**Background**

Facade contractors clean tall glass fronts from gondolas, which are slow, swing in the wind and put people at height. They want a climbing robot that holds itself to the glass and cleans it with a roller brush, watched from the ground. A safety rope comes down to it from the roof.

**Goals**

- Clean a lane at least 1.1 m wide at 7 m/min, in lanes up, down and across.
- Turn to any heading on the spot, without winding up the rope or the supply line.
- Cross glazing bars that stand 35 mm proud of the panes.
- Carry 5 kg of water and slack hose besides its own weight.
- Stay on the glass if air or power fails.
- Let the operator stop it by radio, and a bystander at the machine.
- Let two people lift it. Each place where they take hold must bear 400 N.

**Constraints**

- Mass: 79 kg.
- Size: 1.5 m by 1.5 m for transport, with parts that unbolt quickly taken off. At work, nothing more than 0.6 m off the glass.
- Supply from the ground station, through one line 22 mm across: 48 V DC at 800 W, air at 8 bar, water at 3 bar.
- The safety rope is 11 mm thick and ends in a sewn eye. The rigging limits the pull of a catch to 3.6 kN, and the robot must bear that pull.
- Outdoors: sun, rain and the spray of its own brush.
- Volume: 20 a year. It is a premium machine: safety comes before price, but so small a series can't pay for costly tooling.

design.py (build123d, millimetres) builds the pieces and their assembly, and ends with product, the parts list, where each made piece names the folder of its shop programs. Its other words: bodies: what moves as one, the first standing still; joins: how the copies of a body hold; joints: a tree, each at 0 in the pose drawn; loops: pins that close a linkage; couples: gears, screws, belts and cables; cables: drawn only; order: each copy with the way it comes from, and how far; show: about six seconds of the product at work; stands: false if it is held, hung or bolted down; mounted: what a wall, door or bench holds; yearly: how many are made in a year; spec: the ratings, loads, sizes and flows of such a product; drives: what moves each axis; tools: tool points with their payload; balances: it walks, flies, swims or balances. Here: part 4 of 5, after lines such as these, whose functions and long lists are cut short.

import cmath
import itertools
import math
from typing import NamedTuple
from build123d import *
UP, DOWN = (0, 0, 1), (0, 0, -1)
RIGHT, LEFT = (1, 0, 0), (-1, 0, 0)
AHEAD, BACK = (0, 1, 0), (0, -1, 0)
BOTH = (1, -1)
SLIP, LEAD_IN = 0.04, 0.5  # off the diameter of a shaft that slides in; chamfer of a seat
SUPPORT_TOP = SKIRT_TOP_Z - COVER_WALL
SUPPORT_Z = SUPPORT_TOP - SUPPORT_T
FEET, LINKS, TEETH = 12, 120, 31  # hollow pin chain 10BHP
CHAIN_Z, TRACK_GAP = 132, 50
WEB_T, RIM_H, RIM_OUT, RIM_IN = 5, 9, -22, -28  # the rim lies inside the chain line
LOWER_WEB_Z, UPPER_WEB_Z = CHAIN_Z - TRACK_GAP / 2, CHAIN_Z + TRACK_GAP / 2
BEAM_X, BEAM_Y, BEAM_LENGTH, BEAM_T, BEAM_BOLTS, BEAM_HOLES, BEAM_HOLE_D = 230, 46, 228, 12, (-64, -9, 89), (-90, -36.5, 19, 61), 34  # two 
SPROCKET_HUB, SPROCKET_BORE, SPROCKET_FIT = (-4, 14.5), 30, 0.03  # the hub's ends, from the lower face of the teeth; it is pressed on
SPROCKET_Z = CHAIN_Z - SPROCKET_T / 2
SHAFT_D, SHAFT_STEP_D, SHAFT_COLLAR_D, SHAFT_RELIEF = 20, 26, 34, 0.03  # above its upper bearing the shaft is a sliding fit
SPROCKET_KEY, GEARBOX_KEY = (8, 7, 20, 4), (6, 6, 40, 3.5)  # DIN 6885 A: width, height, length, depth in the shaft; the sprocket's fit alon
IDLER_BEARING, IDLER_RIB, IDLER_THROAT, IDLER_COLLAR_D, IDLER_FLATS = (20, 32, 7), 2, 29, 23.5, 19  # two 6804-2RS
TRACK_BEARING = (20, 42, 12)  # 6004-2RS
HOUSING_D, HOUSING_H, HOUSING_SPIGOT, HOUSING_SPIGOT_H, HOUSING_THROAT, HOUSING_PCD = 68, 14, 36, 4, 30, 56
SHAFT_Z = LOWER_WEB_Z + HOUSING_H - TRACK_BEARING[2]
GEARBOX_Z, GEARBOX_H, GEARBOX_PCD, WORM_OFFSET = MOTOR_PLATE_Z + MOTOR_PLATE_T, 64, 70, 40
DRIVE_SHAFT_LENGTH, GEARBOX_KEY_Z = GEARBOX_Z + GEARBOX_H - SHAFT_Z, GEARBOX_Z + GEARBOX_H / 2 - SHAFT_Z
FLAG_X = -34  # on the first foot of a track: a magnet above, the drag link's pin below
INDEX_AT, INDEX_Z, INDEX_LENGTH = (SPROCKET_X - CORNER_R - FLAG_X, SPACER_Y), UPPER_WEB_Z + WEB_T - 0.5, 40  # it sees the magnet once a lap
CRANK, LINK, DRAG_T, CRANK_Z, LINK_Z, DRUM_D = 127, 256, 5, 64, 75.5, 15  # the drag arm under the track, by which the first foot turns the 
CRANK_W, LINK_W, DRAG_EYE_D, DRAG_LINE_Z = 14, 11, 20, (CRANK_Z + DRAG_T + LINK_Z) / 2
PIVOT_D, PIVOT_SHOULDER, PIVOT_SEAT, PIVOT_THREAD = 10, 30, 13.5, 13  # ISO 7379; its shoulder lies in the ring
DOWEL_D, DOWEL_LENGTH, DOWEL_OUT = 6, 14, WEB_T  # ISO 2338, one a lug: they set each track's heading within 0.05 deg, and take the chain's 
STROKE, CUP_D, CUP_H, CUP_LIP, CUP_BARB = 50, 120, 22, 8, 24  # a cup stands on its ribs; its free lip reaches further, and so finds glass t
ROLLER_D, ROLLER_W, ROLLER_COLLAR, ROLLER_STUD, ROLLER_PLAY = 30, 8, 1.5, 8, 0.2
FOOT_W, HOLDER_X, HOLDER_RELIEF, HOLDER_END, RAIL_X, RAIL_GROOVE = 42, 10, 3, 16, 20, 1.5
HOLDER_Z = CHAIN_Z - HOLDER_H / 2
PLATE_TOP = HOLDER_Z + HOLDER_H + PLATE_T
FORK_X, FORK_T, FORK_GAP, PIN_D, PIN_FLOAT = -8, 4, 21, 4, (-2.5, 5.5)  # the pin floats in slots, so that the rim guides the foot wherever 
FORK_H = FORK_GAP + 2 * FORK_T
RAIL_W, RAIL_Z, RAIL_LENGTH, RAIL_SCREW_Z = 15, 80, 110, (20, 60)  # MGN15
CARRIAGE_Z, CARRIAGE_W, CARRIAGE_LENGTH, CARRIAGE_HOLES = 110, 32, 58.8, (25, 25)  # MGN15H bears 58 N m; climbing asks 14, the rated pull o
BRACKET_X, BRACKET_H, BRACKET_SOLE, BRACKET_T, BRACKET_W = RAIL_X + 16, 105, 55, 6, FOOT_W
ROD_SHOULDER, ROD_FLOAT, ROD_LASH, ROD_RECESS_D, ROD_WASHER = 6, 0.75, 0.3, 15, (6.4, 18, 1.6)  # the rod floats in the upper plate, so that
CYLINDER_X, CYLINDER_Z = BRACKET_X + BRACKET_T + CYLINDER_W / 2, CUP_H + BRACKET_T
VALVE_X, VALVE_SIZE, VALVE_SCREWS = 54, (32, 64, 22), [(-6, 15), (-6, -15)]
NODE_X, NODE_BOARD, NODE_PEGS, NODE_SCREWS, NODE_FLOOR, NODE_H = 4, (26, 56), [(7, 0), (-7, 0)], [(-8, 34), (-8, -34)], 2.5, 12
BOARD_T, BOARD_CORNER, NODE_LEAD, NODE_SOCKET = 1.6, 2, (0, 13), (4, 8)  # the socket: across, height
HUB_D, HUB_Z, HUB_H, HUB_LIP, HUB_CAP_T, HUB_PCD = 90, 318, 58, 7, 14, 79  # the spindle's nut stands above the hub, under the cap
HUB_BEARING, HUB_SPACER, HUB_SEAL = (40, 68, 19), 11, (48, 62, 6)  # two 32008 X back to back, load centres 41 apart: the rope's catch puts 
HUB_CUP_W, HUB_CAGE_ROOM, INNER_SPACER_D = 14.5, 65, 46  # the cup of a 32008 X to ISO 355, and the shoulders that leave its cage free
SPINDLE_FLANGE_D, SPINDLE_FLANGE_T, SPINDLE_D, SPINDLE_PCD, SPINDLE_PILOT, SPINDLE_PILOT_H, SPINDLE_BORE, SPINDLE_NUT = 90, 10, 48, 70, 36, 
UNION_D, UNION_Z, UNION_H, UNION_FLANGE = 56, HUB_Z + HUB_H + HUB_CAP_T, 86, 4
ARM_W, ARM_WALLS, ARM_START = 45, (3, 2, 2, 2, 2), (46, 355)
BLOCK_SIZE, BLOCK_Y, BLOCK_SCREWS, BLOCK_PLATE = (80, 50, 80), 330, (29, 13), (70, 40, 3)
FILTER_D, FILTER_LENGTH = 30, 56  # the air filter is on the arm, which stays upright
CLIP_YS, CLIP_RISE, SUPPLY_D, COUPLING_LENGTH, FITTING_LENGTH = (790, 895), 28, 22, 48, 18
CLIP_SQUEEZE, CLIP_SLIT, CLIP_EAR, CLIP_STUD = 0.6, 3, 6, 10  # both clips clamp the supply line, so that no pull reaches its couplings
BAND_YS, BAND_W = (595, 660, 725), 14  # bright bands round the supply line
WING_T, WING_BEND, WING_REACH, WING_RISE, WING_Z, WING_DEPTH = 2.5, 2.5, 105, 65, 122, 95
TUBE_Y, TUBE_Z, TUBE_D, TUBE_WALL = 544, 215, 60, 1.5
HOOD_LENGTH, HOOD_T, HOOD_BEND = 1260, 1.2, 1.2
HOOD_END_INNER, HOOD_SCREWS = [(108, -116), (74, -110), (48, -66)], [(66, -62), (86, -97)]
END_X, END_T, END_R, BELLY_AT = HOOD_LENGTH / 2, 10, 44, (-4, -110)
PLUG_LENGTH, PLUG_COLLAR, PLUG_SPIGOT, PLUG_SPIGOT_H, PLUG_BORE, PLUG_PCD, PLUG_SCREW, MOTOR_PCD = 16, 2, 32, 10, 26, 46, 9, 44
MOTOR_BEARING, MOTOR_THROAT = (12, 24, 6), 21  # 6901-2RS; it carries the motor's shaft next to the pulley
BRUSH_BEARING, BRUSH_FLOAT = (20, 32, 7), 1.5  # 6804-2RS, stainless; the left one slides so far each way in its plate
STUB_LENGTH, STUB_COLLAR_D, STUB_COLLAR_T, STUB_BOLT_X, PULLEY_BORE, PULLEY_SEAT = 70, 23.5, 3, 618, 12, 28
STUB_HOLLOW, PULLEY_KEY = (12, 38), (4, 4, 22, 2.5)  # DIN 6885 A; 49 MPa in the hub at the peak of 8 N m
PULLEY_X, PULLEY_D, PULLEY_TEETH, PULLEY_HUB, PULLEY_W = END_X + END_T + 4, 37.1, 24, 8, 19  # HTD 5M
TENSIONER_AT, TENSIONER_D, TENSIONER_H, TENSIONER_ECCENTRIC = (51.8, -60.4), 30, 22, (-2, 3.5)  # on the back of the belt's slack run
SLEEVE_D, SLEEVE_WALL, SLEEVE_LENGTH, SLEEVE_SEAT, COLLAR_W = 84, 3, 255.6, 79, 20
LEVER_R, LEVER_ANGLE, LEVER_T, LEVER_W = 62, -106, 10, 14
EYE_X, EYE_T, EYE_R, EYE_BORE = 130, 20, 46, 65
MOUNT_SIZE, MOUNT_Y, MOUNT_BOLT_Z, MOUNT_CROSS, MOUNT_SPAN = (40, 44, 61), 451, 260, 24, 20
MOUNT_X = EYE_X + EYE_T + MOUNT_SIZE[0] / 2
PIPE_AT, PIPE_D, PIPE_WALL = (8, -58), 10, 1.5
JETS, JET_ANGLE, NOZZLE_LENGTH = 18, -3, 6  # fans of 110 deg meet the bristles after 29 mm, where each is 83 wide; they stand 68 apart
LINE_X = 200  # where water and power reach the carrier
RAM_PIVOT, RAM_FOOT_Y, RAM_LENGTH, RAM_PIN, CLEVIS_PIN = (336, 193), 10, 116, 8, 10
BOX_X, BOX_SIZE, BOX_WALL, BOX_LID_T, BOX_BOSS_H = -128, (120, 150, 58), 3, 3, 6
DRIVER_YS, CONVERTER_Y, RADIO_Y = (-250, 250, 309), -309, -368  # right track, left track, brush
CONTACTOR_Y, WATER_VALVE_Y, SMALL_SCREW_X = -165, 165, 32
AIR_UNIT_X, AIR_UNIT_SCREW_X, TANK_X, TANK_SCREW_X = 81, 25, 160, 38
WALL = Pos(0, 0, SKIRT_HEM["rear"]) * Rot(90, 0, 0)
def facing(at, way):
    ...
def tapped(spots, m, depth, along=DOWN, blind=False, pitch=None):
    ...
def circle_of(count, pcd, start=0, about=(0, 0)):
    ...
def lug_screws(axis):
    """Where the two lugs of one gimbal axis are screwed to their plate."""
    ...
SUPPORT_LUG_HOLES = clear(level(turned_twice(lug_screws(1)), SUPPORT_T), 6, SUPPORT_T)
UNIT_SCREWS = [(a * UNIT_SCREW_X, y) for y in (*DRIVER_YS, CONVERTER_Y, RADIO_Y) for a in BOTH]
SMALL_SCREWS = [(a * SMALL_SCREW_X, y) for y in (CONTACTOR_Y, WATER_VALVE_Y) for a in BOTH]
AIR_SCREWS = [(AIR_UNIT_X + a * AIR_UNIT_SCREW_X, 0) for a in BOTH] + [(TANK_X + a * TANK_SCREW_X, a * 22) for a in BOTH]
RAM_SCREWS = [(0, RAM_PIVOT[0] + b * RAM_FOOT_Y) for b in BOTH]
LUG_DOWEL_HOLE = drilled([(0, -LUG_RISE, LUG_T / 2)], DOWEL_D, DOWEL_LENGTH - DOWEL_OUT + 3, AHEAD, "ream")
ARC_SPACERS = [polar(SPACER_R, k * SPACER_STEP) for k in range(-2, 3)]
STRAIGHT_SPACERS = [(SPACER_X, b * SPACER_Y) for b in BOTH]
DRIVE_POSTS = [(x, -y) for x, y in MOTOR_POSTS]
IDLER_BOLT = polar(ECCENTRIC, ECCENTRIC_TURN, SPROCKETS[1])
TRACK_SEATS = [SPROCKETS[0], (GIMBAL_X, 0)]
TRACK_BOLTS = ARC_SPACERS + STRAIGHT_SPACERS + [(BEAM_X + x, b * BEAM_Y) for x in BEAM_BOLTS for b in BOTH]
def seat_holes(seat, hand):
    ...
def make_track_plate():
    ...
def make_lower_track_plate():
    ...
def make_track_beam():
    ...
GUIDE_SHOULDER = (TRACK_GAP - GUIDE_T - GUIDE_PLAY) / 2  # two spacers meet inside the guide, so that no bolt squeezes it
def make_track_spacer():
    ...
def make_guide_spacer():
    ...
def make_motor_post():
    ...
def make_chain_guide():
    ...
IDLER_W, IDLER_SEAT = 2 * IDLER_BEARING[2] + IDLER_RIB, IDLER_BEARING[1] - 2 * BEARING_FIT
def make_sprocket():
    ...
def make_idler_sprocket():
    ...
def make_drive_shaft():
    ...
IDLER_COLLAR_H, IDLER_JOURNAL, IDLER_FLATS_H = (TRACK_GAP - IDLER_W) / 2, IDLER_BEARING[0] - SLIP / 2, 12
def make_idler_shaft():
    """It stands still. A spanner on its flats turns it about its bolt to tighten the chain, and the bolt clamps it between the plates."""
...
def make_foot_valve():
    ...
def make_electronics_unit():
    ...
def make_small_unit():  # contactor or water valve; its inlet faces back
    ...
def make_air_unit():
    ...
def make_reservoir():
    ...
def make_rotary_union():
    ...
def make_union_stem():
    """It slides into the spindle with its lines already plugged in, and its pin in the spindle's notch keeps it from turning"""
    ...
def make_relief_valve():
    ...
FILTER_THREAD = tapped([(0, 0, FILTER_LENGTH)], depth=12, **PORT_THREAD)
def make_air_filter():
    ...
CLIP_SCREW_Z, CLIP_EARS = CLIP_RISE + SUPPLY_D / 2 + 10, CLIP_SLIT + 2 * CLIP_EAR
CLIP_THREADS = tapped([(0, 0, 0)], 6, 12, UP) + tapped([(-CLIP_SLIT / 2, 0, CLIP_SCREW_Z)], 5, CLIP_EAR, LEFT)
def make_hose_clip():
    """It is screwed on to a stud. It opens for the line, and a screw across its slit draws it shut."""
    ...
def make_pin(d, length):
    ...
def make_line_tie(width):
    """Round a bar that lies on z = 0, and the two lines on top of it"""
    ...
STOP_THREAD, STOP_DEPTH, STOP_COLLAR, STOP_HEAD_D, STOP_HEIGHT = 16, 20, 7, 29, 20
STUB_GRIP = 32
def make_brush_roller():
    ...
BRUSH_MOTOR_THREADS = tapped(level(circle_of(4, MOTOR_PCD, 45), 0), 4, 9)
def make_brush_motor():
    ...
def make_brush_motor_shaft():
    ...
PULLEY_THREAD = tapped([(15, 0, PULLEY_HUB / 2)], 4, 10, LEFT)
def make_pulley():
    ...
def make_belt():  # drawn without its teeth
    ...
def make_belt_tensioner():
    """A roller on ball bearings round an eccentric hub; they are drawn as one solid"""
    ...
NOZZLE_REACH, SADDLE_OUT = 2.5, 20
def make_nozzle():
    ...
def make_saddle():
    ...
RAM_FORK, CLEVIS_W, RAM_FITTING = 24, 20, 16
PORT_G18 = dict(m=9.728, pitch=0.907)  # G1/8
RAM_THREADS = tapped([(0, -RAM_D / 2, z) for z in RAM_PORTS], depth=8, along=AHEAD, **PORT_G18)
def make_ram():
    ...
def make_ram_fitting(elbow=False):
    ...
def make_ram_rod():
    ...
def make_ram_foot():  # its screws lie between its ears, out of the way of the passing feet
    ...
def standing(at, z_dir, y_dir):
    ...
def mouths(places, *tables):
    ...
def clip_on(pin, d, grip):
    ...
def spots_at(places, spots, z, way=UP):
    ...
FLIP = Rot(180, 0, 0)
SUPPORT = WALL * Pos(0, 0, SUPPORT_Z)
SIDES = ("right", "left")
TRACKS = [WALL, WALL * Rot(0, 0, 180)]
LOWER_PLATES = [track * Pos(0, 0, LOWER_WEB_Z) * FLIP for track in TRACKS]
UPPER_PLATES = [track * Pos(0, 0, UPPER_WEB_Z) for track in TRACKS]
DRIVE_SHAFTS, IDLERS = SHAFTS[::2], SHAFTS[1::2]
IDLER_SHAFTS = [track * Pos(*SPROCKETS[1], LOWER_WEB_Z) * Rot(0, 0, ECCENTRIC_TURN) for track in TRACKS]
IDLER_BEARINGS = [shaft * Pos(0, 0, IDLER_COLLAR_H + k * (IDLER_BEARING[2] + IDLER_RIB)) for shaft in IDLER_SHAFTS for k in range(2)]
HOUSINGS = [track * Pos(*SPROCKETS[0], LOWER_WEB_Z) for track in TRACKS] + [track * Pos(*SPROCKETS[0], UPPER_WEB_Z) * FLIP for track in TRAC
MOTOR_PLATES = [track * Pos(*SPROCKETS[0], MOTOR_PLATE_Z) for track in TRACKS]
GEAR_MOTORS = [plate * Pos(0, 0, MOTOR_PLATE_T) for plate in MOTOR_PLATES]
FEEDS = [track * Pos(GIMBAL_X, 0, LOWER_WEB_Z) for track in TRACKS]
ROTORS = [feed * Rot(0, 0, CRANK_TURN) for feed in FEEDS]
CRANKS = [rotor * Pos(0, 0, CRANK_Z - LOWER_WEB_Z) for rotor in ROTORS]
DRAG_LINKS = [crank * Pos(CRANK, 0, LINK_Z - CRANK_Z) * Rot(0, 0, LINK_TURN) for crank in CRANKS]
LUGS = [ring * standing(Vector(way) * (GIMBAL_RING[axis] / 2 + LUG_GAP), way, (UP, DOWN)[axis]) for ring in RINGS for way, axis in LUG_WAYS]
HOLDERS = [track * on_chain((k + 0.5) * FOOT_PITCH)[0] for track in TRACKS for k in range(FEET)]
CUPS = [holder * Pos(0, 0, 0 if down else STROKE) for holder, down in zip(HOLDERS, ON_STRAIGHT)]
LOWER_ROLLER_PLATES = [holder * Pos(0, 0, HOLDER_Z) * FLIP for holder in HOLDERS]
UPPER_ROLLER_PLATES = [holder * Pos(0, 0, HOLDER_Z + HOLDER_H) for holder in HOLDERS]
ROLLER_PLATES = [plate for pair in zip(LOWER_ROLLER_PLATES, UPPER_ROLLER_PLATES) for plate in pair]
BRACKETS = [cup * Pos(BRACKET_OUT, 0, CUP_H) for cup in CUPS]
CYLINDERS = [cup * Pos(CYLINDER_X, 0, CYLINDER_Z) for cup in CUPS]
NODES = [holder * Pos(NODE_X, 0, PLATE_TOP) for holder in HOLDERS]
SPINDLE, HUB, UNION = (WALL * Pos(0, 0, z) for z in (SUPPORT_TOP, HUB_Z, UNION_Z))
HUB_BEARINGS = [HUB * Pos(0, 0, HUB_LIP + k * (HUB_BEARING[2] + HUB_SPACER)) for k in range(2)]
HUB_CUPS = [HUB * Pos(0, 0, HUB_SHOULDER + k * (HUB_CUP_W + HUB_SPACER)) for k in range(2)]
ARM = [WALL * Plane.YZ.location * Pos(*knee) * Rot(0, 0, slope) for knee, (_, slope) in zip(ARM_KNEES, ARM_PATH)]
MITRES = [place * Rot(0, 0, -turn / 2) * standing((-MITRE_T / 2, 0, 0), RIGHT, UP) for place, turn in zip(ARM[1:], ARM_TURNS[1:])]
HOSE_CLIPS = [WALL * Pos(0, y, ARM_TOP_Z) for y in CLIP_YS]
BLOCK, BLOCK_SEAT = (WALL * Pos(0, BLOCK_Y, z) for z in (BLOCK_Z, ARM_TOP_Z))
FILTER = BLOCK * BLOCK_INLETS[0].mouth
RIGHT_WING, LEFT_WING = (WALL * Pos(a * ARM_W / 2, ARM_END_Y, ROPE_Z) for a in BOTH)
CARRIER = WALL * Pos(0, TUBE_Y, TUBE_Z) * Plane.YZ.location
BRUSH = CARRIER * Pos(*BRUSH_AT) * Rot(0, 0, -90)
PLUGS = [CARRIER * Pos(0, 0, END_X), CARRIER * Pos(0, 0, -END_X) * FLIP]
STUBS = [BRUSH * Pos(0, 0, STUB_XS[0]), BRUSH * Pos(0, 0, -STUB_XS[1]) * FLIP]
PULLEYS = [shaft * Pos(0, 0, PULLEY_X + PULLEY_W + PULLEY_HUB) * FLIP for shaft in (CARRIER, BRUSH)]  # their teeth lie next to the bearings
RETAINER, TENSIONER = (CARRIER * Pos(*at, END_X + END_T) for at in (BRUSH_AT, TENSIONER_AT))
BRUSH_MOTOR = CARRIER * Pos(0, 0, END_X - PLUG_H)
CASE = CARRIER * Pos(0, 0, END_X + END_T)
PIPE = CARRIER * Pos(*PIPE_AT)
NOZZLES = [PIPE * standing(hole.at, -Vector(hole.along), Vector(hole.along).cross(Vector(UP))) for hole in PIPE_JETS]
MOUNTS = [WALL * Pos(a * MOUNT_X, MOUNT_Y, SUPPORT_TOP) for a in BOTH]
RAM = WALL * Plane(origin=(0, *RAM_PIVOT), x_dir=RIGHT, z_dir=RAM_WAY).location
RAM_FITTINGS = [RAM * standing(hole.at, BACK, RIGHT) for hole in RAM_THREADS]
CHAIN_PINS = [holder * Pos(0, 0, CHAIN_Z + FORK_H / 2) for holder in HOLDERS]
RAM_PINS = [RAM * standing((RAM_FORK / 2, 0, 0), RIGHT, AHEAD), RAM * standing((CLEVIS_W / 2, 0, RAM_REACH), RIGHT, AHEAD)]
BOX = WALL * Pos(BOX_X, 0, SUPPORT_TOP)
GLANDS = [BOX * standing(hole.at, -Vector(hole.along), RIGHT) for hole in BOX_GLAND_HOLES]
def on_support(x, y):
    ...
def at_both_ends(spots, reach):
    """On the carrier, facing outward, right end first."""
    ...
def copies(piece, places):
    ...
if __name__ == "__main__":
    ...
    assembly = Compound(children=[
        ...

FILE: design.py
        *copies(make_pin(DOWEL_D, DOWEL_LENGTH), [mouth * Pos(0, 0, DOWEL_OUT - DOWEL_LENGTH) for mouth in mouths(LUGS, LUG_DOWEL_HOLE)]),  # Lug dowel
        *copies(make_button_screw(6, 16), spots_at(TRACKS, lug_screws(0), UPPER_WEB_Z, DOWN)),  # Lower lug screw
        *copies(make_button_screw(6, 18), mouths([SUPPORT], SUPPORT_LUG_HOLES)),  # Upper lug screw

        *copies(make_track_plate(), UPPER_PLATES),  # Track plate
        *copies(make_lower_track_plate(), LOWER_PLATES),  # Lower track plate
        *copies(make_track_spacer(), spots_at(TRACKS, STRAIGHT_SPACERS, LOWER_WEB_Z)),  # Track spacer
        *copies(make_track_beam(), [track * standing((BEAM_X, b * BEAM_Y + BEAM_T / 2, LOWER_WEB_Z), BACK, UP) for track in TRACKS for b in BOTH]),  # Track beam
        *copies(make_guide_spacer(), spots_at(TRACKS, ARC_SPACERS, LOWER_WEB_Z) + spots_at(TRACKS, ARC_SPACERS, UPPER_WEB_Z, DOWN)),  # Guide spacer
        *copies(make_chain_guide(), [track * Pos(0, 0, LOWER_WEB_Z + GUIDE_SHOULDER) for track in TRACKS]),  # Chain guide
        *copies(make_cap_screw(6, 70), spots_at(TRACKS, TRACK_BOLTS, UPPER_WEB_Z + WEB_T)),  # Track bolt
        *copies(make_lock_nut(6), spots_at(TRACKS, TRACK_BOLTS, LOWER_WEB_Z - WEB_T, DOWN)),  # Track nut
        *copies(make_bearing_housing(), HOUSINGS),  # Bearing housing
        *copies(make_sunk_screw(5, 16), mouths(LOWER_PLATES, seat_holes(TRACK_SEATS[0], -1)) + mouths(UPPER_PLATES, seat_holes(TRACK_SEATS[0], 1))),  # Housing screw
        *copies(make_outer_ring(TRACK_BEARING), [housing * Pos(0, 0, HOUSING_FLOOR) for housing in HOUSINGS]),  # Track bearing outer
        *copies(make_inner_ring(TRACK_BEARING), [housing * Pos(0, 0, HOUSING_FLOOR) for housing in HOUSINGS]),  # Track bearing inner
        *copies(make_ring(SHAFT_D - SHAFT_RELIEF, HOUSING_THROAT, 5), [housing * Pos(0, 0, -4) for housing in HOUSINGS[2:]]),  # Shaft seal
        *copies(make_drive_shaft(), [shaft * Pos(0, 0, SHAFT_Z) for shaft in DRIVE_SHAFTS]),  # Drive shaft
        *copies(make_sprocket(), [shaft * Pos(0, 0, SPROCKET_Z) for shaft in DRIVE_SHAFTS]),  # Sprocket
        *copies(make_key(SPROCKET_BORE, SPROCKET_KEY), [shaft * Pos(0, 0, CHAIN_Z) for shaft in DRIVE_SHAFTS]),  # Sprocket key
        *copies(make_key(SHAFT_D, GEARBOX_KEY), [shaft * Pos(0, 0, SHAFT_Z + GEARBOX_KEY_Z) for shaft in DRIVE_SHAFTS]),  # Gear key
        *copies(make_idler_shaft(), IDLER_SHAFTS),  # Idler shaft
        *copies(make_idler_sprocket(), [idler * Pos(0, 0, SPROCKET_Z) for idler in IDLERS]),  # Idler sprocket
        *copies(make_outer_ring(IDLER_BEARING), IDLER_BEARINGS),  # Idler bearing outer
        *copies(make_inner_ring(IDLER_BEARING), IDLER_BEARINGS),  # Idler bearing inner
        *copies(make_idler_sleeve(), [shaft * Pos(0, 0, IDLER_COLLAR_H + IDLER_W) for shaft in IDLER_SHAFTS]),  # Idler sleeve
        *copies(make_idler_spacer(), [shaft * Pos(0, 0, IDLER_COLLAR_H + IDLER_BEARING[2]) for shaft in IDLER_SHAFTS]),  # Idler spacer
        *copies(make_cap_screw(8, 75), spots_at(TRACKS, [IDLER_BOLT], UPPER_WEB_Z + WEB_T)),  # Idler bolt
        *copies(make_lock_nut(8), spots_at(TRACKS, [IDLER_BOLT], LOWER_WEB_Z - WEB_T, DOWN)),  # Idler nut
        *copies(make_chain(), [track * Pos(0, 0, CHAIN_Z) for track in TRACKS]),  # Chain
        *copies(make_motor_post(), spots_at(TRACKS, DRIVE_POSTS, UPPER_WEB_Z + WEB_T)),  # Motor post
        *copies(make_button_screw(6, 16), spots_at(TRACKS, DRIVE_POSTS, UPPER_WEB_Z, DOWN)),  # Motor post screw
        *copies(make_motor_plate(), MOTOR_PLATES),  # Motor plate
        *copies(make_button_screw(6, 16), mouths(MOTOR_PLATES, MOTOR_PLATE_POST_HOLES)),  # Motor plate screw
        *copies(make_button_screw(6, 16), mouths(MOTOR_PLATES, MOTOR_PLATE_GEAR_HOLES)),  # Gear motor screw
        *copies(make_gear_motor(), GEAR_MOTORS),  # Gear motor
        *copies(make_gear_output(), [shaft * Pos(0, 0, GEARBOX_Z) for shaft in DRIVE_SHAFTS]),  # Gear motor output
        *copies(make_rotary_feed(), FEEDS),  # Rotary feed
        *copies(make_feed_rotor(), ROTORS),  # Feed rotor
        *copies(make_sunk_screw(5, 12), mouths(LOWER_PLATES, seat_holes(TRACK_SEATS[1], -1))),  # Feed screw
        *copies(make_feed_crank(), CRANKS),  # Feed crank
        *copies(make_button_screw(4, 12), spots_at(CRANKS, CRANK_SCREWS, 0, DOWN)),  # Crank screw
        *copies(make_feed_drum(), [crank * Pos(CRANK, 0, DRAG_T) for crank in CRANKS]),  # Feed drum
        *copies(make_feed_link(), DRAG_LINKS),  # Feed link
        *copies(make_low_shoulder_screw(12), [link * FLIP for link in DRAG_LINKS]),  # Drum pin
        *copies(make_flanged_bush(DRAG_PIN + SLIP, DRAG_BUSH, DRAG_T, 15, 1), spots_at(DRAG_LINKS, [(LINK, 0)], DRAG_T, DOWN)),  # Link bush
        *copies(make_low_shoulder_screw(7), mouths(LOWER_ROLLER_PLATES[::FEET], LINK_THREAD)),  # Link pin
        *copies(make_line_tie(CRANK_W), [crank * Pos(at) for crank in CRANKS for at in CRANK_TIES]),  # Crank tie
        *copies(make_line_tie(LINK_W), [link * Pos(at) * FLIP for link in DRAG_LINKS for at in LINK_TIES]),  # Link tie
        *copies(make_line_holder(), HOLDERS[::FEET]),  # Line holder
        *copies(make_button_screw(3, 10), mouths(HOLDERS[::FEET], LEAD_HOLES)),  # Line holder screw
        *copies(make_magnet(), spots_at(UPPER_ROLLER_PLATES[::FEET], [(FLAG_X, 0)], 0)),  # Index magnet
        *copies(make_index_sensor(), spots_at(TRACKS, [INDEX_AT], INDEX_Z, DOWN)),  # Index sensor
        *copies(make_nut(8, 13, 4, 4), spots_at(TRACKS, [INDEX_AT], UPPER_WEB_Z, DOWN)),  # Sensor nut

        *copies(make_foot_holder(), [holder * Pos(0, 0, HOLDER_Z) for holder in HOLDERS]),  # Foot holder
        *copies(make_clevis_pin(PIN_D, FORK_H), CHAIN_PINS),  # Chain pin
        *copies(make_e_clip(PIN_D), [clip_on(pin, PIN_D, FORK_H) for pin in CHAIN_PINS]),  # Chain pin clip
        *copies(make_lower_roller_plate(), LOWER_ROLLER_PLATES),  # Lower roller plate
        *copies(make_upper_roller_plate(), UPPER_ROLLER_PLATES),  # Upper roller plate
        *copies(make_sunk_screw(6, 20), mouths(LOWER_ROLLER_PLATES, PLATE_HOLES)),  # Lower plate screw
        *copies(make_sunk_screw(6, 20), mouths(UPPER_ROLLER_PLATES, PLATE_HOLES)),  # Upper plate screw
        *copies(make_guide_roller(), mouths(ROLLER_PLATES, PLATE_STUD_THREADS)),  # Guide roller
        *copies(make_rail(), [holder * Pos(RAIL_X, 0, RAIL_Z) for holder in HOLDERS]),  # Rail
        *copies(make_cap_screw(4, 12), mouths([holder * Pos(0, 0, HOLDER_Z) for holder in HOLDERS], HOLDER_RAIL_HOLES)),  # Rail screw
        *copies(make_carriage(), [cup * Pos(RAIL_X, 0, CARRIAGE_Z) for cup in CUPS]),  # Carriage
        *copies(make_cup_bracket(), BRACKETS),  # Cup bracket
        *copies(make_sunk_screw(3, 10), mouths(BRACKETS, BRACKET_CARRIAGE_HOLES)),  # Carriage screw
        *copies(make_lift_cylinder(), CYLINDERS),  # Lift cylinder
        *copies(make_cap_screw(4, 45), mouths(CYLINDERS, CYLINDER_HOLES)),  # Cylinder screw
        *copies(make_piston_rod(), [holder * Pos(CYLINDER_X, 0, CYLINDER_Z + PISTON_Z) for holder in HOLDERS]),  # Piston rod
        *copies(make_ring(*ROD_WASHER), spots_at(UPPER_ROLLER_PLATES, [(CYLINDER_X, 0)], -ROD_WASHER[2])),  # Rod washer
        *copies(make_low_shoulder_screw(ROD_SHOULDER, ROD_SCREW), spots_at(UPPER_ROLLER_PLATES, [(CYLINDER_X, 0)], 0)),  # Rod screw
        *copies(make_suction_cup(), CUPS),  # Suction cup
        *copies(make_foot_valve(), [holder * Pos(VALVE_X, 0, PLATE_TOP) for holder in HOLDERS]),  # Foot valve
        *copies(make_button_screw(3, 30), spots_at(HOLDERS, [(VALVE_X + x, y) for x, y in VALVE_SCREWS], PLATE_TOP + VALVE_SIZE[2])),  # Valve screw
        *copies(make_node_tray(), NODES),  # Node tray
        *copies(make_foot_node(), [node * Pos(0, 0, NODE_FLOOR) for node in NODES]),  # Foot node
        *copies(make_button_screw(3, 10), mouths(NODES, NODE_HOLES)),  # Node screw
        *copies(make_node_socket(), mouths(NODES, NODE_SOCKET_HOLES)),  # Node socket
        *copies(make_node_resin(), NODES),  # Node resin

        SPINDLE * make_spindle(),  # Spindle-1
        *copies(make_cap_screw(8, 18), mouths([SPINDLE], SPINDLE_HOLES)),  # Spindle screw
        HUB * make_hub(),  # Hub-1
        HUB * make_ring(*HUB_SEAL),  # Hub seal-1
        *copies(make_outer_ring((*HUB_BEARING[:2], HUB_CUP_W)), HUB_CUPS),  # Hub bearing outer
        *copies(make_inner_ring(HUB_BEARING), HUB_BEARINGS),  # Hub bearing inner
        HUB_BEARINGS[0] * Pos(0, 0, HUB_BEARING[2]) * make_hub_spacer(),  # Hub spacer-1
        HUB_BEARINGS[0] * Pos(0, 0, HUB_BEARING[2]) * make_inner_hub_spacer(),  # Inner hub spacer-1
        HUB_BEARINGS[1] * Pos(0, 0, HUB_BEARING[2]) * make_spindle_nut(),  # Spindle nut-1
        HUB * Pos(0, 0, HUB_H) * make_hub_cap(),  # Hub cap-1
        UNION * make_rotary_union(),  # Rotary union-1
        UNION * make_union_stem(),  # Union stem-1
        *copies(make_cap_screw(4, 30), spots_at([UNION], circle_of(4, HUB_PCD, 45), UNION_FLANGE)),  # Union screw
        ARM[0] * make_arm_root(),  # Arm root-1
        ARM[1] * make_arm_riser(),  # Arm riser-1
        ARM[2] * make_arm_boom(),  # Arm boom-1
        ARM[3] * make_arm_knee(),  # Arm knee-1
        ARM[4] * make_arm_tip(),  # Arm tip-1
        *copies(make_mitre_plate(), MITRES),  # Mitre plate
        BLOCK_SEAT * make_block_plate(),  # Block plate-1
        *copies(make_pin(6, CLIP_STUD), HOSE_CLIPS),  # Clip stud
        *copies(make_ring(8.4, 12, ARM_W - 2 * ARM_WALLS[4]), [mouth * Pos(0, 0, -ARM_WALLS[4]) * FLIP for mouth in mouths(ARM[4:], ARM_HOLES[4])]),  # Arm sleeve
        *copies(make_cap_screw(8, 60), mouths(ARM[:1], ARM_HOLES[0]) + mouths([RIGHT_WING], WING_BOLT_HOLES)),  # Arm bolt
        *copies(make_lock_nut(8), [place * Pos(0, 0, -ARM_W) * FLIP for place in mouths(ARM[:1], ARM_HOLES[0])] + [place * Pos(0, 0, -ARM_W - 2 * WING_T) * FLIP for place in mouths([RIGHT_WING], WING_BOLT_HOLES)]),  # Arm nut
        RIGHT_WING * make_right_rope_wing(),  # Right rope wing-1
        LEFT_WING * make_left_rope_wing(),  # Left rope wing-1
        LEFT_WING * facing((0, 0, 0), RIGHT) * make_rope_thimble(),  # Rope thimble-1
        RIGHT_WING * facing((WING_T, 0, 0), RIGHT) * make_cap_screw(12, 70),  # Rope pin-1
        LEFT_WING * facing((-WING_T, 0, 0), LEFT) * make_lock_nut(12),  # Rope pin nut-1
        BLOCK * make_supply_block(),  # Supply block-1
        *copies(make_button_screw(5, 16), mouths([BLOCK_SEAT], BLOCK_PLATE_HOLES)),  # Block screw
        FILTER * make_air_filter(),  # Air filter-1
        *copies(make_fitting(16, 10, 22, 22, COUPLING_LENGTH, 9), [FILTER * Pos(0, 0, FILTER_LENGTH), BLOCK * BLOCK_INLETS[1].mouth]),  # Supply coupling
        *copies(make_fitting(16, 10, 19, 17, FITTING_LENGTH, 9), mouths([BLOCK], BLOCK_OUTLETS[:2])),  # Block fitting
        BLOCK * BLOCK_INLETS[2].mouth * make_fitting(16, 10, 22, 22, COUPLING_LENGTH, 9),  # Power socket-1
        BLOCK * BLOCK_OUTLETS[2].mouth * make_fitting(16, 10, 19, 17, FITTING_LENGTH, 9),  # Power gland-1
        BLOCK * Pos(0, 0, BLOCK_SIZE[2]) * make_relief_valve(),  # Relief valve-1
        *copies(make_hose_clip(), HOSE_CLIPS),  # Hose clip
        *copies(make_button_screw(5, 16), [clip * facing((CLIP_EARS / 2, 0, CLIP_SCREW_Z), RIGHT) for clip in HOSE_CLIPS]),  # Clip screw
        *copies(make_ring(SUPPLY_D, SUPPLY_D + 1.6, BAND_W), spots_at([WALL], [(0, y - BAND_W / 2) for y in BAND_YS], ARM_TOP_Z + CLIP_RISE, AHEAD)),  # Hose band

        *copies(make_brush_mount(), MOUNTS),  # Brush mount
        *copies(make_cap_screw(8, 70), mouths(MOUNTS, MOUNT_HOLES)),  # Mount screw
        *copies(make_carrier_eye(), [CARRIER * Pos(0, 0, EYE_X), CARRIER * Pos(0, 0, -EYE_X - EYE_T)]),  # Carrier eye
        *copies(make_flanged_bush(TUBE_D + 0.2, EYE_BORE, EYE_T, 75, 2), at_both_ends([(0, 0)], EYE_X)),  # Carrier bush
        CARRIER * Pos(*EYE_BOLTS[0], -EYE_X) * make_tie_rod(),  # Tie rod-1
        *copies(make_cap_screw(8, 75), at_both_ends(EYE_BOLTS[:1], MOUNT_X + MOUNT_SIZE[0] / 2)),  # Tie bolt
        *copies(make_cap_screw(8, 55), at_both_ends(EYE_BOLTS[1:], MOUNT_X + MOUNT_SIZE[0] / 2)),  # Eye bolt
        CARRIER * make_carrier_tube(),  # Carrier tube-1
        CARRIER * TUBE_CABLE_HOLE[0].mouth * make_grommet(),  # Grommet-1
        CARRIER * make_carrier_sleeve(),  # Carrier sleeve-1
        *copies(make_sleeve_collar(), [CARRIER * Pos(0, 0, z - COLLAR_W / 2) for z in COLLAR_ZS]),  # Sleeve collar
        *copies(make_button_screw(6, 14), mouths([CARRIER], SLEEVE_HOLES)),  # Sleeve screw
        CARRIER * Pos(0, 0, -LEVER_T / 2) * Rot(0, 0, LEVER_ANGLE) * make_lift_lever(),  # Lift lever-1
        CARRIER * Pos(0, 0, LINE_X - 24) * make_ring(TUBE_D, TUBE_D + 5, 14),  # Line strap-1
        *copies(make_tube_plug(), PLUGS),  # Tube plug
        *copies(make_button_screw(5, 12), mouths([CARRIER], TUBE_PLUG_HOLES)),  # Plug screw

        CARRIER * Pos(0, 0, END_X) * make_right_end_plate(),  # Right end plate-1
        CARRIER * Pos(0, 0, -END_X) * make_left_end_plate(),  # Left end plate-1
        *copies(make_sunk_screw(5, 20), at_both_ends(circle_of(4, PLUG_PCD), END_X + END_T)),  # End plate screw
        CARRIER * make_hood(),  # Hood-1
        *copies(make_hood_end(), [CARRIER * Pos(0, 0, END_X - HOOD_T), CARRIER * Pos(0, 0, -END_X)]),  # Hood end
        *copies(make_sunk_screw(5, 20), at_both_ends(HOOD_SCREWS, END_X + END_T)),  # Hood screw
        *copies(make_lock_nut(5), [place * FLIP for place in at_both_ends(HOOD_SCREWS, END_X - HOOD_T)]),  # Hood nut
        PIPE * make_spray_pipe(),  # Spray pipe-1
        *copies(make_nozzle(), NOZZLES),  # Nozzle
        PIPE * Pos(0, 0, -END_X) * Rot(0, 0, JET_ANGLE) * make_pipe_tab(),  # Pipe tab-1
        at_both_ends([PIPE_TAB_SCREW], END_X + END_T)[1] * make_sunk_screw(4, 16),  # Pipe tab screw-1
        *copies(make_pipe_plug(), at_both_ends([PIPE_AT], END_X + END_T)),  # Pipe plug
        PIPE * Pos(0, 0, LINE_X) * make_saddle(),  # Pipe saddle-1
        BRUSH * make_brush_roller(),  # Brush roller-1
        *copies(make_outer_ring(BRUSH_BEARING), [stub * Pos(0, 0, -BRUSH_BEARING[2]) for stub in STUBS]),  # Brush bearing outer
        *copies(make_inner_ring(BRUSH_BEARING), [stub * Pos(0, 0, -BRUSH_BEARING[2]) for stub in STUBS]),  # Brush bearing inner
        RETAINER * make_bearing_retainer(),  # Bearing retainer-1
        *copies(make_sunk_screw(3, 10), mouths([RETAINER], RETAINER_HOLES)),  # Retainer screw
        STUBS[0] * make_driven_stub_axle(),  # Driven stub axle-1
        STUBS[1] * make_idle_stub_axle(),  # Idle stub axle-1
        *copies(make_cap_screw(5, 40), [BRUSH * facing((STUB_GRIP / 2, 0, k * STUB_BOLT_X), RIGHT) for k in BOTH]),  # Stub screw
        *copies(make_lock_nut(5), [BRUSH * facing((-STUB_GRIP / 2, 0, k * STUB_BOLT_X), LEFT) for k in BOTH]),  # Stub nut
        BRUSH_MOTOR * make_brush_motor(),  # Brush motor-1
        BRUSH_MOTOR * make_brush_motor_shaft(),  # Brush motor shaft-1
        *copies(make_sunk_screw(4, 25), mouths(PLUGS[:1], PLUG_MOTOR_HOLES)),  # Brush motor screw
        PLUGS[0] * Pos(0, 0, PLUG_FLOOR) * make_outer_ring(MOTOR_BEARING),  # Motor bearing outer-1
        PLUGS[0] * Pos(0, 0, PLUG_FLOOR) * make_inner_ring(MOTOR_BEARING),  # Motor bearing inner-1
        *copies(make_pulley(), PULLEYS),  # Pulley
        *copies(make_key(PULLEY_BORE, PULLEY_KEY), [pulley * Pos(0, 0, PULLEY_MIDDLE) for pulley in PULLEYS]),  # Pulley key
        *copies(make_set_screw(4, 6), [pulley * facing((PULLEY_BORE / 2 - PULLEY_KEY[3] + PULLEY_KEY[1] + 6, 0, PULLEY_HUB / 2), RIGHT) for pulley in PULLEYS]),  # Pulley screw
        CARRIER * Pos(0, 0, PULLEY_X + 2) * make_belt(),  # Belt-1
        TENSIONER * make_belt_tensioner(),  # Belt tensioner-1
        TENSIONER * Pos(*TENSIONER_ECCENTRIC, TENSIONER_H) * make_cap_screw(6, 30),  # Tensioner screw-1
        CASE * make_belt_case(),  # Belt case-1
        *copies(make_cap_screw(4, 40), mouths([CASE], CASE_HOLES)),  # Case screw
        WALL * Pos(0, *RAM_PIVOT) * make_ram_foot(),  # Ram foot-1
        *copies(make_button_screw(5, 10), spots_at([WALL], RAM_SCREWS, SUPPORT_Z - FLANGE_T, DOWN)),  # Ram foot screw
        RAM * make_ram(),  # Ram-1
        RAM * make_ram_rod(),  # Ram rod-1
        RAM_FITTINGS[0] * make_ram_fitting(),  # Ram fitting-1
        RAM_FITTINGS[1] * make_ram_fitting(elbow=True),  # Ram elbow-1
        RAM_PINS[0] * make_clevis_pin(RAM_PIN, RAM_FORK),  # Ram pin-1
        clip_on(RAM_PINS[0], RAM_PIN, RAM_FORK) * make_e_clip(RAM_PIN),  # Ram pin clip-1
        RAM_PINS[1] * make_clevis_pin(CLEVIS_PIN, CLEVIS_W),  # Clevis pin-1
        clip_on(RAM_PINS[1], CLEVIS_PIN, CLEVIS_W) * make_e_clip(CLEVIS_PIN),  # Clevis pin clip-1

        BOX * make_control_box(),  # Control box-1
        *copies(make_button_screw(5, 12), mouths([BOX], BOX_FOOT_HOLES)),  # Box screw
        *copies(make_insert(), mouths([BOX], BOX_INSERTS)),  # Box insert
        BOX * Pos(0, 0, BOARD_Z) * make_controller(),  # Controller-1
        *copies(make_button_screw(3, 6), spots_at([BOX], BOARD_SCREWS, BOARD_Z + BOARD_T)),  # Board screw
        *copies(make_fitting(12, 8, 15, 15, 22, 6), GLANDS),  # Box gland
        *copies(make_nut(12, 15, 4, 4), [gland * Pos(0, 0, -BOX_WALL) * FLIP for gland in GLANDS]),  # Gland nut
        BOX * Pos(0, 0, BOX_SIZE[2]) * make_box_gasket(),  # Box gasket-1
        BOX * Pos(0, 0, BOX_LID_Z) * make_box_lid(),  # Box lid-1
        *copies(make_button_screw(3, 8), spots_at([BOX], BOX_CORNERS, BOX_LID_Z + BOX_LID_T)),  # Box lid screw
        *copies(make_electronics_unit(), [on_support(0, y) for y in DRIVER_YS]),  # Motor driver
        on_support(0, CONVERTER_Y) * make_electronics_unit(),  # Converter-1
        on_support(0, RADIO_Y) * make_electronics_unit(),  # Radio receiver-1
        on_support(0, CONTACTOR_Y) * Rot(0, 0, 180) * make_small_unit(),  # Contactor-1
        on_support(0, WATER_VALVE_Y) * make_small_unit(),  # Water valve-1
        on_support(TANK_X, 0) * make_reservoir(),  # Reservoir-1
        on_support(AIR_UNIT_X, 0) * make_air_unit(),  # Air unit-1
        *copies(make_button_screw(5, 12), spots_at([WALL], UNIT_SCREWS + SMALL_SCREWS + AIR_SCREWS, SUPPORT_TOP + FLANGE_T)),  # Unit screw
    ])


# The product

def spot(place, x=0, y=0, z=0):
    return [round(v, 2) for v in (place * Pos(x, y, z)).position]


def way(place, direction):
    return [round(v, 5) for v in (place * Pos(direction)).position - place.position]


def named(piece, *numbers):
    return [f"{piece}-{n}" for n in numbers]


def run(piece, count, start=1):
    return named(piece, *range(start, start + count))


def share(piece, each, k):
    """The k-th set of so many copies."""
    return run(piece, each, k * each + 1)


def one(*pieces):
    return [f"{piece}-1" for piece in pieces]


ALU, SHEET_ALU, STRONG_ALU = "aluminium 6061-T6", "aluminium 5052-H32", "aluminium 7075-T6"
STAINLESS, TURNING_STEEL, ARM_STEEL = "stainless steel 304", "stainless steel 303", "structural steel S355"
BRIGHT, STEEL, GREY, DARK, BLACK = "aluminium", "stainless steel", "#56585e paint", "#2c2d31 paint", "black plastic"
FOAM = ("foam", "black rubber")  # EPDM: closed-cell, but under the panel semi-closed, which gives at 4 kPa

MADE = {
    "Skirt": ("ASA", "#1d1d20 plastic"), "Lid": ("ASA", "white plastic"), "Centre panel": ("ASA", "#d2301f plastic"), "Hub shield": (SHEET_ALU, "#d2301f paint"),
    "Panel gasket": FOAM, "Shield seal": FOAM, "Box gasket": FOAM,
    "Support plate": (ALU, BRIGHT), "Support rib": (ALU, BRIGHT), "Post": (ALU, BRIGHT), "Buffer post": (ALU, BRIGHT), "Gimbal ring": (ALU, BRIGHT), "Gimbal lug": (ALU, BRIGHT),
    "Track plate": (ALU, BRIGHT), "Lower track plate": (ALU, BRIGHT), "Track beam": (ALU, BRIGHT), "Track spacer": (ALU, BRIGHT), "Guide spacer": (ALU, BRIGHT), "Chain guide": ("HDPE", "#2f7d4a plastic"), "Bearing housing": (ALU, BRIGHT),
    "Drive shaft": (TURNING_STEEL, STEEL), "Idler shaft": (TURNING_STEEL, STEEL), "Sprocket": (STRONG_ALU, BRIGHT), "Motor post": (ALU, BRIGHT), "Motor plate": (ALU, BRIGHT),
    "Idler sprocket": (STRONG_ALU, BRIGHT), "Idler sleeve": (ALU, BRIGHT), "Idler spacer": (ALU, BRIGHT), "Feed crank": (ALU, BRIGHT), "Feed link": (ALU, BRIGHT), "Feed drum": ("acetal (POM)", "white plastic"),
    "Foot holder": (ALU, BRIGHT), "Lower roller plate": (ALU, BRIGHT), "Upper roller plate": (ALU, BRIGHT),
    "Cup bracket": (ALU, BRIGHT), "Node tray": ("PA12", BLACK), "Foot node": ("FR4", "green plastic"),
    "Spindle": (STRONG_ALU, BRIGHT), "Hub": (ALU, BRIGHT), "Hub spacer": (ALU, BRIGHT), "Inner hub spacer": (ALU, BRIGHT), "Hub cap": (ALU, BRIGHT),
    "Arm root": (ARM_STEEL, GREY), "Arm riser": (ARM_STEEL, GREY), "Arm boom": (ARM_STEEL, GREY), "Arm knee": (ARM_STEEL, GREY), "Arm tip": (ARM_STEEL, GREY),
    "Right rope wing": (STAINLESS, STEEL), "Left rope wing": (STAINLESS, STEEL), "Rope thimble": (ALU, BRIGHT), "Supply block": ("acetal (POM)", BLACK),
    "Brush mount": (ALU, BRIGHT), "Carrier eye": (ALU, DARK), "Tie rod": (ALU, BRIGHT), "Carrier tube": (ALU, GREY), "Carrier sleeve": (ALU, GREY), "Sleeve collar": (ALU, BRIGHT), "Lift lever": (ALU, GREY),
    "Tube plug": (ALU, BRIGHT), "Right end plate": (ALU, DARK), "Left end plate": (ALU, DARK), "Belt case": ("PA12", DARK), "Hood": (SHEET_ALU, "#eef1f6 paint"), "Hood end": (SHEET_ALU, "#eef1f6 paint"),
    "Spray pipe": (STAINLESS, STEEL), "Driven stub axle": (TURNING_STEEL, STEEL), "Idle stub axle": (TURNING_STEEL, STEEL), "Bearing retainer": (SHEET_ALU, BRIGHT),
    "Control box": ("PA12", "light grey plastic"), "Box lid": ("acrylic", "clear"), "Controller": ("FR4", "green plastic"),
    "Mitre plate": (ARM_STEEL, GREY), "Block plate": (ARM_STEEL, GREY), "Pipe tab": (STAINLESS, STEEL), "Line holder": ("PA12", BLACK),
}

STANDARD = {  # A2 stainless; every thread without a lock nut is set with threadlocker, and those that carry air or water with sealant
    "ISO10642 M8x20": ["Post screw"], "ISO10642 M5x20": ["End plate screw", "Hood screw"], "ISO10642 M5x16": ["Housing screw"], "ISO10642 M5x12": ["Feed screw"],
    "ISO10642 M6x20": ["Lower plate screw", "Upper plate screw"], "ISO10642 M4x16": ["Pipe tab screw"], "ISO10642 M4x25": ["Brush motor screw"], "ISO10642 M3x10": ["Carriage screw", "Retainer screw"],
    "ISO7380 M8x20": ["Panel screw"], "ISO7380 M6x20": ["Rib screw"], "ISO7380 M6x18": ["Upper lug screw"], "ISO7380 M6x14": ["Sleeve screw"],
    "ISO7380 M6x16": ["Lower lug screw", "Motor post screw", "Motor plate screw", "Gear motor screw"], "ISO7380 M5x16": ["Block screw", "Clip screw"],
    "ISO7380 M5x12": ["Lid screw", "Plug screw", "Unit screw", "Box screw"], "ISO7380 M5x10": ["Shield screw", "Ram foot screw"], "ISO7380 M4x12": ["Crank screw"],
    "ISO7380 M3x30": ["Valve screw"], "ISO7380 M3x10": ["Node screw", "Line holder screw"], "ISO7380 M3x8": ["Box lid screw"], "ISO7380 M3x6": ["Board screw"],
    "ISO4762 M12x70": ["Rope pin"], "ISO4762 M8x75": ["Tie bolt", "Idler bolt"], "ISO4762 M8x70": ["Mount screw"], "ISO4762 M8x60": ["Arm bolt"], "ISO4762 M8x55": ["Eye bolt"], "ISO4762 M8x25": ["Handle screw"],
    "ISO4762 M8x18": ["Spindle screw"], "ISO4762 M6x70": ["Track bolt"], "ISO4762 M5x40": ["Stub screw"], "ISO4762 M4x45": ["Cylinder screw"], "ISO4762 M4x40": ["Case screw"], "ISO4762 M4x30": ["Union screw"],
    "ISO4762 M6x30": ["Tensioner screw"], "ISO4762 M4x12": ["Rail screw"], "MAGNET 6x3": ["Index magnet"],
    "ISO2338 6x14": ["Lug dowel"], "ISO4026 M4x6": ["Pulley screw"], "ISO7040 M12": ["Rope pin nut"], "ISO7040 M8": ["Arm nut", "Idler nut"], "ISO7040 M6": ["Track nut"], "ISO7040 M5": ["Hood nut", "Stub nut"], "ISO4035 M12x1.5": ["Elbow nut"], "ISO4035 M8x1": ["Sensor nut"],
    "DIN6799 3.2": ["Chain pin clip"], "DIN6799 6": ["Ram pin clip"], "DIN6799 8": ["Clevis pin clip"],
    "BEARING 6004": ["Track bearing outer", "Track bearing inner"], "BEARING 6804": ["Brush bearing outer", "Brush bearing inner", "Idler bearing outer", "Idler bearing inner"],
    "BEARING 6901": ["Motor bearing outer", "Motor bearing inner"],
}


def female(*tables):
    return [{"male": False, "d": h.d, "pitch": h.pitch, "from": list(h.at), "to": list(Vector(h.at) + Vector(h.along) * h.depth)} for table in tables for h in table if h.kind == "tap"]


def male(d, pitch, start, end):
    return [{"male": True, "d": d, "pitch": pitch, "from": [0, 0, start], "to": [0, 0, end]}]


def unit(name, material, finish, grams, threads=()):
    return {"bought": name, "material": material, "finish": finish, "grams": grams, **({"threads": threads} if threads else {})}


GEAR_MOTOR = "brushless worm gear motor 48 V 200 W, 190:1, hollow shaft 20, with brake and absolute multi-turn encoder, IP65"
BRUSH_GEAR_MOTOR = "brushless planetary gear motor 52 mm, 48 V 200 W, 8:1, keyed shaft 12, sealed"
LIFT_CYLINDER, RAM_CYLINDER = "compact air cylinder 25 x 52, double acting, with reed switch", "air cylinder ISO 6432 25 x 40 with rod clevis"
MINIATURE_RAIL, FEED_UNION = "miniature linear rail 15 x 110 with long carriage MGN15H, tapped from below", "rotary air union with slip ring, 4 ways 24 V 2 A"
MAIN_UNION, HUB_BEARINGS_NAME = "rotary union for air and water with slip ring, 48 V 40 A, push-in 8 and 6", "tapered roller bearing 32008 X 40x68x19"
STOP_SWITCH = "emergency stop button 16 mm, latching, two NC contacts 24 V, IP67"
FOOT_VALVE = "compact ejector -85 kPa with pneumatic air-saving valve, latching supply valve, blow-off valve, check valve and vacuum switch, and 5/2 impulse valve with two pilot-operated check valves, 24 V 4 x 0.6 W, IP65"

BOUGHT = {
    "Handle": unit("bow handle 132, polyamide", "PA6-GF30", BLACK, 55),
    "Buffer": unit("rubber buffer 40 x 10 with M8 stud", "rubber NR", "black rubber", 28, male(8, 1.25, 0, 10)),
    "Panel sleeve": unit("flanged spacer sleeve 8.4 x 10 x 6", STAINLESS, STEEL, 1), "Grommet": unit("cable grommet 7 x 12", "rubber EPDM", "black rubber", 1),
    "Water elbow": unit("bulkhead push-in elbow M12x1.5 for tube 6", STAINLESS, "chrome", 25, male(12, 1.5, 0, -12)),
    "Brush connector": unit("right-angle bulkhead connector M12x1.5, 48 V 10 A with signal pins, IP67", "brass C360", "chrome", 25, male(12, 1.5, 0, -12)),
    "Bleed cock": unit("bulkhead bleed cock M12x1.5 for tube 4", "brass C360", "chrome", 25, male(12, 1.5, 0, -12)),
    "Splash lip": unit("self-adhesive rubber strip 80 x 1.5", "rubber EPDM", "black rubber", 130),
    "Stop button": unit(STOP_SWITCH, "PA6-GF30", "#e0c21c plastic", 14, male(STOP_THREAD, 1, 0, -10)), "Stop button head": unit(STOP_SWITCH, "PA6-GF30", "#d2301f plastic", 7),
    "Stop button nut": unit("lock nut M16x1", "PA6", BLACK, 1, female(tapped([(0, 0, 0)], STOP_THREAD, 4, UP, pitch=1))),
    "Shield standoff": unit("hexagon standoff M5 x 75, male and female", ALU, BRIGHT, 11, male(5, 0.8, 0, -8) + female(STANDOFF_THREAD)),
    "Shield grommet": unit("grommet 48 x 54", "rubber EPDM", "black rubber", 6),
    "Chain pin": unit("clevis pin 4 x 32, grooved, hardened", "stainless steel 420", STEEL, 3), "Ram pin": unit("clevis pin 8 x 27, grooved", STAINLESS, STEEL, 12), "Clevis pin": unit("clevis pin 10 x 23, grooved", STAINLESS, STEEL, 16),
    "Gimbal bush": unit("flanged bronze bush 10 x 12 x 15, PTFE lined", "phosphor bronze", "brass", 6),
    "Gimbal pivot": unit("shoulder screw ISO 7379 10 x 30", STAINLESS, STEEL, 33, male(8, 1.25, 0, -PIVOT_THREAD)),
    "Shaft seal": unit("shaft seal 20 x 30 x 5", "rubber NBR", "black rubber", 4),
    "Sprocket key": unit("parallel key DIN 6885 A 8 x 7 x 20", STAINLESS, STEEL, 8), "Gear key": unit("parallel key DIN 6885 A 6 x 6 x 40", STAINLESS, STEEL, 11),
    "Chain": unit("hollow pin roller chain 10BHP, bore 4.04, 17 kN, zinc flake coated, 120 links", "steel C45", "zinc steel", 1600),
    "Gear motor": unit(GEAR_MOTOR, ALU, DARK, 2700, female(GEARBOX_THREADS)), "Gear motor output": unit(GEAR_MOTOR, "steel C45", STEEL, 300),
    "Rotary feed": unit(FEED_UNION, ALU, BRIGHT, 200, female(FEED_THREADS)), "Feed rotor": unit(FEED_UNION, ALU, STEEL, 90, female(ROTOR_THREADS)),
    "Drum pin": unit("low-head shoulder screw 8 x 12, M6", STAINLESS, STEEL, 8, male(6, 1, 0, -DRAG_T)), "Link pin": unit("low-head shoulder screw 8 x 7, M6", STAINLESS, STEEL, 6, male(6, 1, 0, -DRAG_T)),
    "Rod screw": unit("low-head shoulder screw 8 x 6, M6", STAINLESS, STEEL, 6, male(6, 1, 0, -ROD_SCREW)), "Rod washer": unit("washer ISO 7093 6.4 x 18 x 1.6", STAINLESS, STEEL, 3),
    "Crank tie": unit("cable tie 4.8", "PA6", BLACK, 1), "Link tie": unit("cable tie 4.8 mm", "PA6", BLACK, 1),
    "Link bush": unit("flanged polymer bush 8 x 10 x 5", "acetal (POM)", "grey plastic", 1),
    "Guide roller": unit("track roller 30 x 8 with M6 stud, acetal tyre moulded on a sealed stainless 626 bearing", "acetal (POM)", "white plastic", 16, male(6, 1, 0, -ROLLER_STUD)),
    "Index sensor": unit("magnetic field sensor M8x1, range 15 mm, 24 V, IP67", STAINLESS, STEEL, 12, male(8, 1, 0, 34)),
    "Rail": unit(MINIATURE_RAIL, "stainless steel 420", STEEL, 117, female(RAIL_THREADS)), "Carriage": unit(MINIATURE_RAIL, "stainless steel 420", STEEL, 92, female(CARRIAGE_THREADS)),
    "Lift cylinder": unit(LIFT_CYLINDER, ALU, BRIGHT, 178), "Piston rod": unit(LIFT_CYLINDER, STAINLESS, STEEL, 54, female(ROD_THREAD)),
    "Suction cup": unit("flat suction cup 120 with support ribs, lip stroke 8, G1/4 stud, side port with filter", "rubber NBR", "#35507c rubber", 105, male(CUP_THREAD["m"], CUP_THREAD["pitch"], CUP_H, CUP_H + BRACKET_T)),
    "Foot valve": unit(FOOT_VALVE, "PA6-GF30", "#2a5fa8 plastic", 100),
    "Node socket": unit("panel socket M5, 3 pins, 1 A, IP67, with leads", "brass C360", "chrome", 2), "Node resin": unit("polyurethane potting resin", "TPU", BLACK, 12),
    "Hub bearing outer": unit(HUB_BEARINGS_NAME, "bearing steel 100Cr6", STEEL, 170), "Hub bearing inner": unit(HUB_BEARINGS_NAME, "bearing steel 100Cr6", STEEL, 100),
    "Hub seal": unit("shaft seal 48 x 62 x 6", "rubber NBR", "black rubber", 12), "Arm sleeve": unit("spacer sleeve 8.4 x 12 x 41", ALU, BRIGHT, 6),
    "Air filter": unit("in-line air filter M16x1.5, 5 micron, with drain", ALU, DARK, 70, male(16, 1.5, 0, -10) + female(FILTER_THREAD)),
    "Clip stud": unit("weld stud ISO 13918 M6 x 10", "mild steel S235", STEEL, 2, male(6, 1, 0, CLIP_STUD)),
    "Spindle nut": unit("self-locking nut KMK 8 M40x1.5", STAINLESS, STEEL, 100, female(tapped([(0, 0, 0)], 40, SPINDLE_NUT, UP, pitch=1.5))),
    "Rotary union": unit(MAIN_UNION, ALU, BRIGHT, 480), "Union stem": unit(MAIN_UNION, STAINLESS, STEEL, 190),
    "Supply coupling": unit("quick coupling M16x1.5", STAINLESS, "chrome", 70, male(16, 1.5, 0, -10)), "Block fitting": unit("push-in fitting M16x1.5", STAINLESS, "chrome", 22, male(16, 1.5, 0, -10)),
    "Power socket": unit("power socket M16x1.5, 48 V 40 A, IP67", "brass C360", "chrome", 70, male(16, 1.5, 0, -10)), "Power gland": unit("cable gland M16x1.5", "brass C360", "chrome", 22, male(16, 1.5, 0, -10)),
    "Relief valve": unit("pressure relief valve M16x1.5, 9 bar", "acetal (POM)", BLACK, 45, male(16, 1.5, 0, -10)),
    "Hose clip": unit("strain relief clamp 20 to 22, M6", "PA6", BLACK, 16, female(CLIP_THREADS)), "Hose band": unit("crimped hose band 22 x 14", STAINLESS, "chrome", 6),
    "Carrier bush": unit("flanged polymer bush 60 x 65 x 20", "acetal (POM)", "grey plastic", 18),
    "Line strap": unit("cable strap 14 mm", "PA6", "#8fb84a plastic", 6), "Line clip": unit("adhesive cable clip 7", "PA6", BLACK, 1),
    "Pipe plug": unit("sealing screw M8x1 x 20", STAINLESS, STEEL, 11, male(8, 1, 0, -20)), "Pipe saddle": unit("clip-on pipe saddle 10 with push-in 6", "PP", BLACK, 6),
    "Nozzle": unit("flat fan nozzle M5x0.5, 110 deg, 0.11 L/min at 3 bar", STAINLESS, STEEL, 2, male(*NOZZLE_THREAD.values(), 0, -NOZZLE_REACH)),
    "Pulley key": unit("parallel key DIN 6885 A 4 x 4 x 22", STAINLESS, STEEL, 3),
    "Brush roller": unit("roller brush 160 x 1220, polyamide bristles on an aluminium tube", "PA6", "#3c3d3a plastic", 2300),
    "Brush motor": unit(BRUSH_GEAR_MOTOR, ALU, DARK, 1350, female(BRUSH_MOTOR_THREADS)), "Brush motor shaft": unit(BRUSH_GEAR_MOTOR, STAINLESS, STEEL, 90),
    "Pulley": unit("toothed pulley HTD 5M, 24 teeth, 15 wide, bore 12 with keyway", ALU, BRIGHT, 60, female(PULLEY_THREAD)), "Belt": unit("toothed belt HTD 435-5M-15", "rubber CR", "black rubber", 26),
    "Belt tensioner": unit("belt tension roller 30 x 16 on sealed bearings, eccentric hub 4 mm", ALU, BRIGHT, 55),
    "Ram fitting": unit("push-in fitting G1/8 for tube 4", "brass C360", "chrome", 8, male(*PORT_G18.values(), 0, -6)), "Ram elbow": unit("push-in elbow G1/8 for tube 4", "brass C360", "chrome", 11, male(*PORT_G18.values(), 0, -6)),
    "Ram": unit(RAM_CYLINDER, STAINLESS, STEEL, 220, female(RAM_THREADS)), "Ram rod": unit(RAM_CYLINDER, STAINLESS, STEEL, 160), "Ram foot": unit("clevis foot for ISO 6432 25", STAINLESS, STEEL, 60),
    "Box gland": {"bought": "GLAND M12", "finish": "grey plastic"}, "Box insert": {"bought": "INSERT M3x5", "finish": "brass"},
    "Gland nut": unit("gland lock nut M12x1.5", "PA6", "grey plastic", 1, female(tapped([(0, 0, 0)], 12, 4, UP, pitch=1.5))),
    "Motor driver": unit("brushless motor driver 48 V 10 A, CAN, with supply current limit, brake output and safe torque off, potted, IP67", ALU, DARK, 250),
    "Converter": unit("DC converter 48 V to 24 V 100 W, short-circuit proof, potted, IP67", ALU, BRIGHT, 270), "Radio receiver": unit("radio remote control receiver 24 V, CAN, with two-channel stop relay, input for a wired stop and feedback loop, IP67", "PC", "#e0a21c plastic", 190),
    "Contactor": unit("sealed DC contactor 48 V 40 A with mirror contact, coil 24 V, IP67", "PA6-GF30", BLACK, 150), "Water valve": unit("proportional water valve 24 V 5 W, IP65", "PPS-GF40", "#2a5fa8 plastic", 150),
    "Air unit": unit("air manifold with check valve, pressure switch and two proportional regulators, 24 V 4 W, IP65", ALU, "#2a5fa8 plastic", 320),
    "Reservoir": unit("air reservoir 0.4 L, 16 bar", ALU, BRIGHT, 300),
}

pieces = {name: {"folder": name.lower().replace(" ", "_"), "material": material, "finish": finish} for name, (material, finish) in MADE.items()}
pieces |= {name: {"bought": size, "finish": STEEL} for size, names in STANDARD.items() for name in names} | BOUGHT

bodies = {"frame": one("Support plate")}
joins, joints, loops, couples, drives = [], [], [], [], []


def hinge(name, on, moves, place, axis=UP, **more):
    joints.append({"name": name, "type": "hinge", "on": on, "moves": moves, "at": spot(place), "axis": way(place, axis), **more})


def slide(name, on, moves, place, axis, **more):
    joints.append({"name": name, "type": "slide", "on": on, "moves": moves, "at": spot(place), "axis": way(place, axis), **more})


def joined(how, firsts, seconds):
    joins.extend([a, b, how] for a, b in zip(firsts, seconds, strict=True))


def foot_name(n, what):
    return f"{SIDES[n // FEET]} {what} {n % FEET + 1}"
